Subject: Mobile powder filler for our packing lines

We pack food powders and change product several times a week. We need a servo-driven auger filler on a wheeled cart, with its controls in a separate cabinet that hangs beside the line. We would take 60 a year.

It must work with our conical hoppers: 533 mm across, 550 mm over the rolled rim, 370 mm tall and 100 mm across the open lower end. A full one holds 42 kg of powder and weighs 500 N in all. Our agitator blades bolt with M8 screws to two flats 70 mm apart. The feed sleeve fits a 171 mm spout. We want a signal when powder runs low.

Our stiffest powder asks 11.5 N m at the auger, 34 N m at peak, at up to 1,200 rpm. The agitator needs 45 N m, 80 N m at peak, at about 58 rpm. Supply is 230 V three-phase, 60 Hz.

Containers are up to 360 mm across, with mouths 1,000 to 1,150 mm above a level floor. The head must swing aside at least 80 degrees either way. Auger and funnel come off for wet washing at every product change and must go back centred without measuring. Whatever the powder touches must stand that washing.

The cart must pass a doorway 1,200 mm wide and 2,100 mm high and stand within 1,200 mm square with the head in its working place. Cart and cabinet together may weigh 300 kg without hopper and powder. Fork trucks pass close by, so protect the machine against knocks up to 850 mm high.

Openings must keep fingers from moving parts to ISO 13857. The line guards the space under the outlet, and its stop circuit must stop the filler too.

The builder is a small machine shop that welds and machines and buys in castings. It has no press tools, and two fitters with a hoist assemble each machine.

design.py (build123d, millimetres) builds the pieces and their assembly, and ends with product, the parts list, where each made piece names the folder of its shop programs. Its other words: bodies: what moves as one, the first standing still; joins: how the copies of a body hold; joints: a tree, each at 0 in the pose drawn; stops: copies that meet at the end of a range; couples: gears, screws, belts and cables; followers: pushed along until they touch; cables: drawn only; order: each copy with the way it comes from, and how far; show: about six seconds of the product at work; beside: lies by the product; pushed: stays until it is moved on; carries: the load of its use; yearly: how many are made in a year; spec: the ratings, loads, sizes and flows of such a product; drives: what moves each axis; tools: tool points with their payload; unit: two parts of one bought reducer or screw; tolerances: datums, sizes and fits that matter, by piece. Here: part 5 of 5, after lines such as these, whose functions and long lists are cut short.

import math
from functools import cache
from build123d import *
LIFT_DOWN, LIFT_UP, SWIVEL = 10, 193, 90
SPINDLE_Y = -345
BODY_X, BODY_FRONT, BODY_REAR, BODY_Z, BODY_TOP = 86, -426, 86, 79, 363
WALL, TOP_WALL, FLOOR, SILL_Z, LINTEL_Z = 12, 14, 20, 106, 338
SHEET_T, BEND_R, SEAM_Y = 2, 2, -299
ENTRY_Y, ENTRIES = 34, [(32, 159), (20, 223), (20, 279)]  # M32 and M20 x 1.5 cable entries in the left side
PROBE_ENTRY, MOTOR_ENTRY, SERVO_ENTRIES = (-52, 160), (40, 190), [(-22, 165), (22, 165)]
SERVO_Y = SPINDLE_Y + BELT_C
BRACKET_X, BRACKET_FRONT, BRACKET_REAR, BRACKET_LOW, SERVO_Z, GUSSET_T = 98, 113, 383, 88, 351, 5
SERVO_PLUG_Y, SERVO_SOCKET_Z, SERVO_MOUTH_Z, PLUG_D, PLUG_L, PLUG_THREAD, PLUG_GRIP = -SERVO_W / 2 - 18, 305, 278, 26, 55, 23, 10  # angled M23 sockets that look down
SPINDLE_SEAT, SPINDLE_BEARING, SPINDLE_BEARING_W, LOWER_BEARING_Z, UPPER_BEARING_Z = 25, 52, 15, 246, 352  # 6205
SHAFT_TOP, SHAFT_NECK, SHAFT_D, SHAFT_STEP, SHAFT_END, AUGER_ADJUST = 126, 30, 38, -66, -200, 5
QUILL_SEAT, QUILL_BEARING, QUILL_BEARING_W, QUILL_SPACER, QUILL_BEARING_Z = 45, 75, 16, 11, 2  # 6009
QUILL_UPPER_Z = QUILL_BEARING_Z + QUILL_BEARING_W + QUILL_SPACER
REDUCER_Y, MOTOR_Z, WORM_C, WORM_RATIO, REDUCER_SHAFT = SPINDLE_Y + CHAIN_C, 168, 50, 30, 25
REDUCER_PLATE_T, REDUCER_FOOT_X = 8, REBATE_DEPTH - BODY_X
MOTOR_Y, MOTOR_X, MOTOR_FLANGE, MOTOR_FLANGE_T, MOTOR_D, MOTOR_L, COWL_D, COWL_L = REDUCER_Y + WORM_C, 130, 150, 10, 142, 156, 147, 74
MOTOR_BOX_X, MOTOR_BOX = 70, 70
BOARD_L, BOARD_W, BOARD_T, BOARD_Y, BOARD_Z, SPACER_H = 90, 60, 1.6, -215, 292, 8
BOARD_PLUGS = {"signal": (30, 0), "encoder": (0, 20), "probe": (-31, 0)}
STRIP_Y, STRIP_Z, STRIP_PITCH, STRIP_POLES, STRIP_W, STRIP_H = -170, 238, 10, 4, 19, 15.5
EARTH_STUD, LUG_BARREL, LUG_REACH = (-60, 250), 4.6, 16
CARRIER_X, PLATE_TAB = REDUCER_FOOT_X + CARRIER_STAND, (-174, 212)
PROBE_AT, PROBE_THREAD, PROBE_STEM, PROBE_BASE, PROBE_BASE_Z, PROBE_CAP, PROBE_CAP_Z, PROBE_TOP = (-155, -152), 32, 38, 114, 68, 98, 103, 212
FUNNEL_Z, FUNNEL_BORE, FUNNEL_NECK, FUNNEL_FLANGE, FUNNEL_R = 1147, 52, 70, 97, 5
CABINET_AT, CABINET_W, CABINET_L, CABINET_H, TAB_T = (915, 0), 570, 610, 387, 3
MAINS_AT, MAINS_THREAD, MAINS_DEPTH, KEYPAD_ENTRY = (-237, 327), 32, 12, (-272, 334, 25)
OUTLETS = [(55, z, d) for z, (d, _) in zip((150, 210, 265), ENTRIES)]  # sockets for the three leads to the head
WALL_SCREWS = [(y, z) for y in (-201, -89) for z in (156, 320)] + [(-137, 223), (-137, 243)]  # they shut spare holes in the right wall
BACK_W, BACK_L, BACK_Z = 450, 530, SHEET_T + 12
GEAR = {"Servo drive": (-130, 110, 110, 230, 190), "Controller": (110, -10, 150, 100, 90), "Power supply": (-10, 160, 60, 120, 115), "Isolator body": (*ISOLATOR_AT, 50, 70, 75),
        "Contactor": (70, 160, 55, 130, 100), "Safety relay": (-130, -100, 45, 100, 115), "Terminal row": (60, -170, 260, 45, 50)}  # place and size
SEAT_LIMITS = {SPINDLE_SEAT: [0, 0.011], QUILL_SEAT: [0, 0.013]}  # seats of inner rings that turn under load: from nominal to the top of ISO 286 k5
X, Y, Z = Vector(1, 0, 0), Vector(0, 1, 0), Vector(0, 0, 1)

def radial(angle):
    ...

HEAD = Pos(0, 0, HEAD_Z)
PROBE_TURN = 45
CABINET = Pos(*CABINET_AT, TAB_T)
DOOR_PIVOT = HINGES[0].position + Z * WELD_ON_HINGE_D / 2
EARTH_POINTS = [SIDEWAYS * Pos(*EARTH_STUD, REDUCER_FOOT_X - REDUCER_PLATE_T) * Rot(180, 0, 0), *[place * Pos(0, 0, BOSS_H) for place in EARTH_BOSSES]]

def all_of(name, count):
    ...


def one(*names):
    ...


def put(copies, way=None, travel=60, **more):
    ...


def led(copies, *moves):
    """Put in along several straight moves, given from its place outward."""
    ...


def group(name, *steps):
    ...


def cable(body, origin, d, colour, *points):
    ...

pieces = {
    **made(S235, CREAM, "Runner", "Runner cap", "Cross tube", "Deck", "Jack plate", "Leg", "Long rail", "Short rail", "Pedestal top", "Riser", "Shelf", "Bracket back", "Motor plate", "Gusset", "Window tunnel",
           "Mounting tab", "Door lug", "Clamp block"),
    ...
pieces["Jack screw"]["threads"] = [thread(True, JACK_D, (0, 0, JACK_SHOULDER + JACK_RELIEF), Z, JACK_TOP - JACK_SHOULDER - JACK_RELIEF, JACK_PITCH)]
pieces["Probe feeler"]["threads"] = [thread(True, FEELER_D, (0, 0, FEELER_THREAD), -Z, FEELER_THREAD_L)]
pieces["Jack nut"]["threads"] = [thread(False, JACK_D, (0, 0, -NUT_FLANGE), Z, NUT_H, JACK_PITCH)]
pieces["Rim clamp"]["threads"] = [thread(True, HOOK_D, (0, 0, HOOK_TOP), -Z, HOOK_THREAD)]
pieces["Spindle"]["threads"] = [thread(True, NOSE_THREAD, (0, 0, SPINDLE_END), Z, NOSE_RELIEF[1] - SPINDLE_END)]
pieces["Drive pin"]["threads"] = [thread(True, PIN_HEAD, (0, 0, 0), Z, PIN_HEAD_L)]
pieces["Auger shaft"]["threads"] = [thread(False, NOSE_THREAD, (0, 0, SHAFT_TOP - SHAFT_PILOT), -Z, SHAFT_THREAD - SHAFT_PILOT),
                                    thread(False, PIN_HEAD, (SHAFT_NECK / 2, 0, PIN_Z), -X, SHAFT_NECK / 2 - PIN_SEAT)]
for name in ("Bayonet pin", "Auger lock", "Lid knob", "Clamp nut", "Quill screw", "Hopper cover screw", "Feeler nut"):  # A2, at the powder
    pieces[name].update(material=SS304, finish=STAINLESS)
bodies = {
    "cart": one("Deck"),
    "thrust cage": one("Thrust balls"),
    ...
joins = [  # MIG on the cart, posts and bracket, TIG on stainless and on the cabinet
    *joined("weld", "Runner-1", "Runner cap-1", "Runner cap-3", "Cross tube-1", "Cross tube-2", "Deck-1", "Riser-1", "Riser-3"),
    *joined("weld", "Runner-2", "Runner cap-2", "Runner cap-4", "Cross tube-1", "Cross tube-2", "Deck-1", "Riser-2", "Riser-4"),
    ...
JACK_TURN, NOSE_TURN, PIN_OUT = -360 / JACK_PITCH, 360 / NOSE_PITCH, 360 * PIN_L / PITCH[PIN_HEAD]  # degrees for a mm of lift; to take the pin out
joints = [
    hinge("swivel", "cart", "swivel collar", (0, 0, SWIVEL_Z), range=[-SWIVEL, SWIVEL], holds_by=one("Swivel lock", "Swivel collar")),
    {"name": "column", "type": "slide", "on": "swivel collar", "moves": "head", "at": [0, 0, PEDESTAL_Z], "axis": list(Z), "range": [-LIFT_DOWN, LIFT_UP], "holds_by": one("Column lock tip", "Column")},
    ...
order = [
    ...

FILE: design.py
    group("cabinet",
          put("Cabinet shell-1"), put(all_of("Weld boss", 4) + all_of("Earth boss", 2), Z), put("Cabinet top-1", Y), put("Cabinet bottom-1", -Y), put(all_of("Mounting tab", 4), -Z), put("Cabinet frame-1", Z),
          put("Door collar-1", Z), put("Door collar-2", Z), put(all_of("Clamp block", 2), Z), put(all_of("Hinge pin", 2), Z), put(all_of("Hinge ring", 2), Y, 25),
          group("back plate", put("Back plate-1"), put(all_of("Gear nut", 2 * len(GEAR)), -Z), put(one(*GEAR, "Isolator shaft"), Z), put(all_of("Gear screw", 2 * len(GEAR)), Z)),
          put("@back plate", Z, 420), put(all_of("Back plate screw", 4), Z),
          put("Mains inlet-1", -Y), put("Inlet nut-1", Y, 20), put(["Earth tag-2", "Earth tag-3"], Z), put(["Earth screw-2", "Earth screw-3"], Z),
          put(one("Keypad socket", "Servo outlet", "Agitator outlet", "Signal outlet"), -X), led(one("Keypad nut", "Servo outlet nut") + all_of("Outlet nut", 2), X * 40, Y * 40, Z * 300),
          put(all_of("Wall screw", len(WALL_SCREWS)), X), led(all_of("Wall nut", len(WALL_SCREWS)), -X * 70, Z * 300),
          group("door", put("Door-1"), put(all_of("Door lug", 3), X), put(all_of("Hinge eye", 2), -X), put("Earth boss-3", -Z), put("Door panel-1", Z), put("Door gasket-1", -Z),
                put(one("Isolator plate", "Isolator handle"), Z), put("Isolator nut-1", -Z), put("Earth tag-4", -Z), put("Earth screw-4", -Z)),
          put("@door", Y, 30, turn={"at": list(DOOR_PIVOT), "axis": list(Y), "angle": -100}), put(all_of("Door screw", 2), Z)),
    put("@cabinet", X, 200),
]

# Supply: 230 V three-phase, 10 A, enters the cabinet at its inlet plug. The red and yellow isolator is the emergency stop and cuts both drives.
# Rails: 230 V, 8 A (24 A peak) from the servo drive; 230 V, 1.9 A from the contactor; 24 V, 2.5 A from the power supply; 5 V, 0.2 A for the encoder from the servo drive.
# Servo: servo drive, terminal row, servo outlet, servo socket, 4 x 1.5 mm2 to the power plug. It has no brake.
# Encoder: drive's feedback input, terminal row, signal outlet, signal socket, junction board, screened cable to the encoder plug.
# Agitator motor: contactor, terminal row, agitator outlet, agitator socket, terminal strip, 4 x 1 mm2 to its terminal box.
# Level probe: 24 V and PLC input, terminal row, signal outlet, signal socket, junction board, 3 x 0.5 mm2.
# The keypad socket brings the pendant's keys and display, fill start and reset to the PLC, and the two-channel stop circuit of pendant and line to the safety relay, all by the terminal row.
# The safety relay drops the contactor and the servo drive's safe-torque-off input; with the pendant unplugged, neither drive can start.
# Earth: from the mains inlet to the cabinet's shell, from there to its door and to the terminal row, and from the servo socket to the stud on the reducer plate.
INNER_X, PLUG_X, STRIP_X, STRIP_WIRE_Z = WALL + 4 - BODY_X, CARRIER_X - SPACER_H - BOARD_T - 7, CARRIER_X - 6, STRIP_Z + STRIP_PITCH / 2
SERVO_IN, AGITATOR_IN, SIGNAL_IN = (Vector(INNER_X, ENTRY_Y, z) for _, z in ENTRIES)
SIGNAL_PLUG, ENCODER_PLUG, PROBE_PLUG = (Vector(PLUG_X, BOARD_Y + y, BOARD_Z - z) for y, z in BOARD_PLUGS.values())
(POWER_X, LEAD_Z), (FEEDBACK_X, _) = SERVO_ENTRIES
PROBE_OUTLET = Vector(*PROBE_AT, PROBE_BASE_Z + 17) + Y * SPINDLE_Y + radial(PROBE_TURN) * (PROBE_BASE / 2 + 10)


def terminal(name, across, end):
    """A screw terminal on the step at one end of a unit in the cabinet."""
    x, y, _, length, height = GEAR[name]
    return Vector(x + across, y + end * 0.425 * length, BACK_Z + SHEET_T + 0.8 * height)


def to_servo(x):
    """Out through a gland and up into a plug, in a loop that lets the bracket slide."""
    y = SERVO_Y + SERVO_PLUG_Y
    return ((x, BODY_REAR - 14, LEAD_Z), Y), ((x, BRACKET_FRONT + 4, LEAD_Z), Y), ((x, y - 16, LEAD_Z), (0, 1, 0.3)), ((x, y + 3, LEAD_Z + 36), Z), ((x, y, SERVO_MOUTH_Z + PLUG_GRIP - PLUG_L), Z)


def from_wall(d, colour, entry, x, end, top):
    """From a socket in the cabinet's left wall, along that wall at x, and down onto a terminal."""
    y, z, _ = entry
    start, way = Vector(WALL + 4 - CABINET_W / 2, y, z), Y * math.copysign(1, end.Y - y)
    return cable("cart", CABINET, d, colour, (start, X), (Vector(x, y, z) + way * (x - start.X), way), ((x + 45, end.Y, top), X), ((end.X - 35, end.Y, top), X), ((end.X, end.Y, top - 35), -Z), (end, -Z))


def jumper(d, colour, a, b, top):
    way = Vector(b.X - a.X, b.Y - a.Y).normalized()
    rise = min(40, (b - a).dot(way) / 2 - 1)
    return cable("cart", CABINET, d, colour, (a, Z), ((a.X, a.Y, top - rise), Z), (Vector(a.X, a.Y, top) + way * rise, way), (Vector(b.X, b.Y, top) - way * rise, way), ((b.X, b.Y, top - rise), -Z), (b, -Z))


ISOLATOR_IN, ISOLATOR_OUT = terminal("Isolator body", 14, 1), terminal("Isolator body", 14, -1)
MAINS_IN = Vector(MAINS_AT[0], MAINS_DEPTH - CABINET_L / 2, MAINS_AT[1])
*SHELL_LUGS, DOOR_LUG = ((place * Pos(LUG_REACH, 0, LUG_BARREL / 2)).position - CABINET.position for place in EARTH_POINTS[1:])
door_strap = cable("cart", CABINET, 3, "yellow", (SHELL_LUGS[1], -Y), (SHELL_LUGS[1] + (0, -35, 45), Z), ((-195, -190, 250), Z))
door_strap["through"] += cable("door", CABINET, 3, "yellow", (DOOR_LUG + (10, -25, -25), (-0.4, 0, 1)), (DOOR_LUG, Y))["through"]
cables = [
    cable("head", HEAD, 8, "orange", ((SERVO_IN - Y * 4), X), ((POWER_X - 20, ENTRY_Y, SERVO_IN.Z + 1), (1, 0.4, 0.1)), *to_servo(POWER_X)),
    cable("head", HEAD, 7, "grey", (SIGNAL_IN, X), (SIGNAL_IN + (24, -24, 0), -Y), ((-56, -100, BOARD_Z), -Y), (SIGNAL_PLUG + (-22, 22, 0), -Y), (SIGNAL_PLUG, X)),
    cable("head", HEAD, 7, "green", (ENCODER_PLUG, -X), (ENCODER_PLUG + (-22, 22, 0), Y), ((-54, -110, 270), Y), ((-50, -62, 268), Y), ((-16, -16, 256), (1, 1, -0.8)),
          ((6, 22, 200), (0.3, 0.5, -1)), *to_servo(FEEDBACK_X)),
    cable("head", HEAD, 7, "black", (AGITATOR_IN, X), (AGITATOR_IN + (26, -26, 3), (0, -1, 0.25)), ((-44, -60, STRIP_WIRE_Z), -Y), ((STRIP_X, STRIP_Y + STRIP_W / 2, STRIP_WIRE_Z), -Y)),
    cable("head", HEAD, 7, "black", ((STRIP_X, STRIP_Y - STRIP_W / 2, STRIP_WIRE_Z), -Y), ((STRIP_X + 26, STRIP_Y - 40, STRIP_WIRE_Z), X), ((STRIP_X + 52, STRIP_Y - 14, STRIP_WIRE_Z), Y),
          ((16, -70, STRIP_WIRE_Z), Y), ((22, 0, 215), (0.3, 1, -0.6)), ((BODY_X - 22, *MOTOR_ENTRY), X), ((BODY_X + 25, *MOTOR_ENTRY), X), ((MOTOR_X + MOTOR_BOX_X - MOTOR_BOX / 2, MOTOR_Y + MOTOR_D / 2 + 24, MOTOR_Z + 12), X)),
    cable("head", HEAD, 4, "grey", (PROBE_PLUG, -X), (PROBE_PLUG + (-15, -15, 0), -Y), ((PROBE_ENTRY[0] - 4, -320, 225), (0, -1, -1.5)), ((PROBE_ENTRY[0], BODY_FRONT + 36, PROBE_ENTRY[1]), -Y),
          ((PROBE_ENTRY[0], BODY_FRONT - 22, PROBE_ENTRY[1]), -Y), ((PROBE_ENTRY[0] - 10, BODY_FRONT - 37, PROBE_ENTRY[1] - 13), (-0.6, 0, -1)), (PROBE_OUTLET + (21, 12, 22), (-0.3, 0, -1)),
          (PROBE_OUTLET, -radial(PROBE_TURN))),
    cable("head", HEAD, 3, "yellow", (SERVO_IN - Y * 10, X), (SERVO_IN + (12, -22, 4), (0, -1, 0.6)), ((REDUCER_FOOT_X + 4, -18, 225), (-0.3, -0.2, 1)),
          ((REDUCER_FOOT_X - REDUCER_PLATE_T - LUG_BARREL / 2, EARTH_STUD[0] + LUG_REACH, EARTH_STUD[1]), -Y)),
    cable("cart", CABINET, 10, "black", (MAINS_IN + Z * 5, Y), ((MAINS_AT[0], 60, MAINS_AT[1]), Y), ((MAINS_AT[0] + 120, ISOLATOR_IN.Y, MAINS_AT[1]), X),
          ((ISOLATOR_IN.X - 60, ISOLATOR_IN.Y, MAINS_AT[1]), X), ((ISOLATOR_IN.X, ISOLATOR_IN.Y, MAINS_AT[1] - 60), -Z), (ISOLATOR_IN, -Z)),
    cable("cart", CABINET, 3, "yellow", (MAINS_IN - Z * 9, Y), (MAINS_IN + (-10, 30, -50), -Z), (SHELL_LUGS[0] + (0, -30, 40), -Z), (SHELL_LUGS[0], Y)),
    cable("cart", CABINET, 3, "yellow", (SHELL_LUGS[0], -Y), (SHELL_LUGS[0] + (45, -22, 40), (1, 0, 0.6)), (terminal("Terminal row", -125, -1) + (-35, -10, 45), X), (terminal("Terminal row", -125, -1), -Z)),
    door_strap,
    jumper(10, "black", ISOLATOR_OUT, terminal("Terminal row", 115, 1), 190),
    jumper(8, "black", terminal("Terminal row", -120, 1), terminal("Servo drive", 30, -1), 250),
    jumper(8, "orange", terminal("Servo drive", -30, -1), terminal("Terminal row", -105, -1), 270),
    jumper(5, "black", terminal("Terminal row", -50, 1), terminal("Power supply", 0, -1), 170),
    jumper(6, "black", terminal("Terminal row", 70, 1), terminal("Contactor", 15, -1), 200),
    jumper(6, "black", terminal("Contactor", 15, 1), terminal("Terminal row", 95, -1), 230),
    jumper(4, "blue", terminal("Power supply", 20, -1), terminal("Controller", -30, 1), 160),
    jumper(4, "blue", terminal("Controller", -60, -1), terminal("Safety relay", 0, 1), 150),
    jumper(4, "blue", terminal("Safety relay", 12, -1), terminal("Contactor", -15, -1), 215),
    jumper(5, "grey", terminal("Controller", -60, 1), terminal("Servo drive", 40, 1), 240),
    jumper(5, "red", terminal("Terminal row", -85, 1), terminal("Safety relay", -10, -1), 165),  # stop circuit
    jumper(5, "red", terminal("Safety relay", -14, 1), terminal("Servo drive", -8, -1), 230),  # safe torque off
    jumper(7, "green", terminal("Terminal row", -68, 1), terminal("Servo drive", 48, -1), 290),  # encoder
    jumper(4, "blue", terminal("Power supply", -20, -1), terminal("Terminal row", -30, 1), 185),  # 24 V for probe, pendant and safety relay
    jumper(7, "grey", terminal("Terminal row", 20, 1), terminal("Controller", -20, -1), 140),  # level, keypad and fill start
    from_wall(8, "orange", OUTLETS[0], -225, terminal("Terminal row", -88, -1), 150),
    from_wall(7, "black", OUTLETS[1], -215, terminal("Terminal row", 75, -1), 210),
    from_wall(7, "grey", OUTLETS[2], -228, terminal("Terminal row", -60, -1), 285),
    from_wall(6, "grey", KEYPAD_ENTRY, -250, terminal("Terminal row", -35, -1), 305),
]

product = {
    "name": "Servo auger filler on a caster cart",
    "yearly": 60,
    "pieces": pieces,
    "bodies": bodies,
    "joins": joins,
    "joints": joints,
    "stops": [{"joint": "column", "at": -LIFT_DOWN, "between": one("Jack nut", "Jack screw")}, {"joint": "column", "at": LIFT_UP, "between": one("Jack nut", "Jack stop")},
              *[{"joint": "swivel", "at": s * SWIVEL, "between": one("Stop pin", "Socket")} for s in (-1, 1)],
              {"joint": "auger height", "at": AUGER_ADJUST * NOSE_TURN, "between": one("Auger shaft", "Spindle")}],
    "followers": [{"joint": "isolator shaft", "between": one("Isolator shaft", "Isolator handle"), "pushed": True}],
    "couples": [
        {"follows": "column", "drive": "jack", "ratio": 1 / JACK_TURN, "between": one("Jack nut", "Jack screw")},
        {"follows": "servo rotor", "drive": "auger", "between": one("Servo pulley", "Spindle pulley"), "belt": "Belt-1"},
        {"follows": "reducer output", "drive": "agitator", "between": one("Drive sprocket", "Quill sprocket"), "belt": "Chain-1"},
        {"follows": "agitator rotor", "drive": "reducer output", "ratio": WORM_RATIO, "between": one("Reducer worm", "Reducer wheel"), "unit": True}],
    "drives": [
        {"joint": "auger", "by": one("Servo case", "Servo rotor"), "rated": 11.5, "peak": 34, "speed": 7200, "brake": False},
        {"joint": "agitator", "by": one("Motor frame", "Motor rotor"), "rated": 45, "peak": 80, "speed": 345, "brake": False}],
    "tools": [{"on": "Funnel-1", "at": [0, SPINDLE_Y, FUNNEL_Z], "payload_kg": 42}],  # a full hopper's powder, which the ring carries
    "carries": [{"on": ["Coupling ring-1"], "newtons": 500}],  # with the hopper itself
    "beside": ["Cabinet shell-1"],
    "tolerances": {
        "Spindle": {"datums": [[-SPINDLE_SEAT / 2 - 2, 0, LOWER_BEARING_Z + SPINDLE_BEARING_W], [-SPINDLE_SEAT / 2, 0, LOWER_BEARING_Z]],
                    "features": [{"at": [-SPINDLE_SEAT / 2, 0, z + SPINDLE_BEARING_W / 2], "size": SEAT_LIMITS[SPINDLE_SEAT]} for z in (LOWER_BEARING_Z, UPPER_BEARING_Z)]},
        "Quill": {"datums": [[-QUILL_SEAT / 2 - 2, 0, QUILL_BEARING_Z], [-QUILL_SEAT / 2, 0, QUILL_UPPER_Z]],
                  "features": [{"at": [-QUILL_SEAT / 2, 0, QUILL_UPPER_Z], "size": SEAT_LIMITS[QUILL_SEAT]}]},
        "together": [["Angle bracket", "Coupling ring"]]},
    "cables": cables,
    "order": order,
    # The agitator runs against the auger, which keeps the powder from turning with it.
    "show": [{"move": {"jack": 120 * JACK_TURN}, "seconds": 1.2}, {"move": {"swivel": 50}, "seconds": 1}, {"move": {"auger": 1080, "agitator": -180}, "seconds": 1.5, "steady": True},
             {"move": {"swivel": 0, "jack": 0}, "seconds": 1.3}, {"move": {"auger": 2160, "agitator": -360}, "seconds": 1.5, "steady": True}],
    "spec": {"grams": 277000,
             "volts": 230, "watts": 2400, "loads": [{"joint": "auger", "newton_metres": 34}, {"joint": "agitator", "newton_metres": 80}]},
}
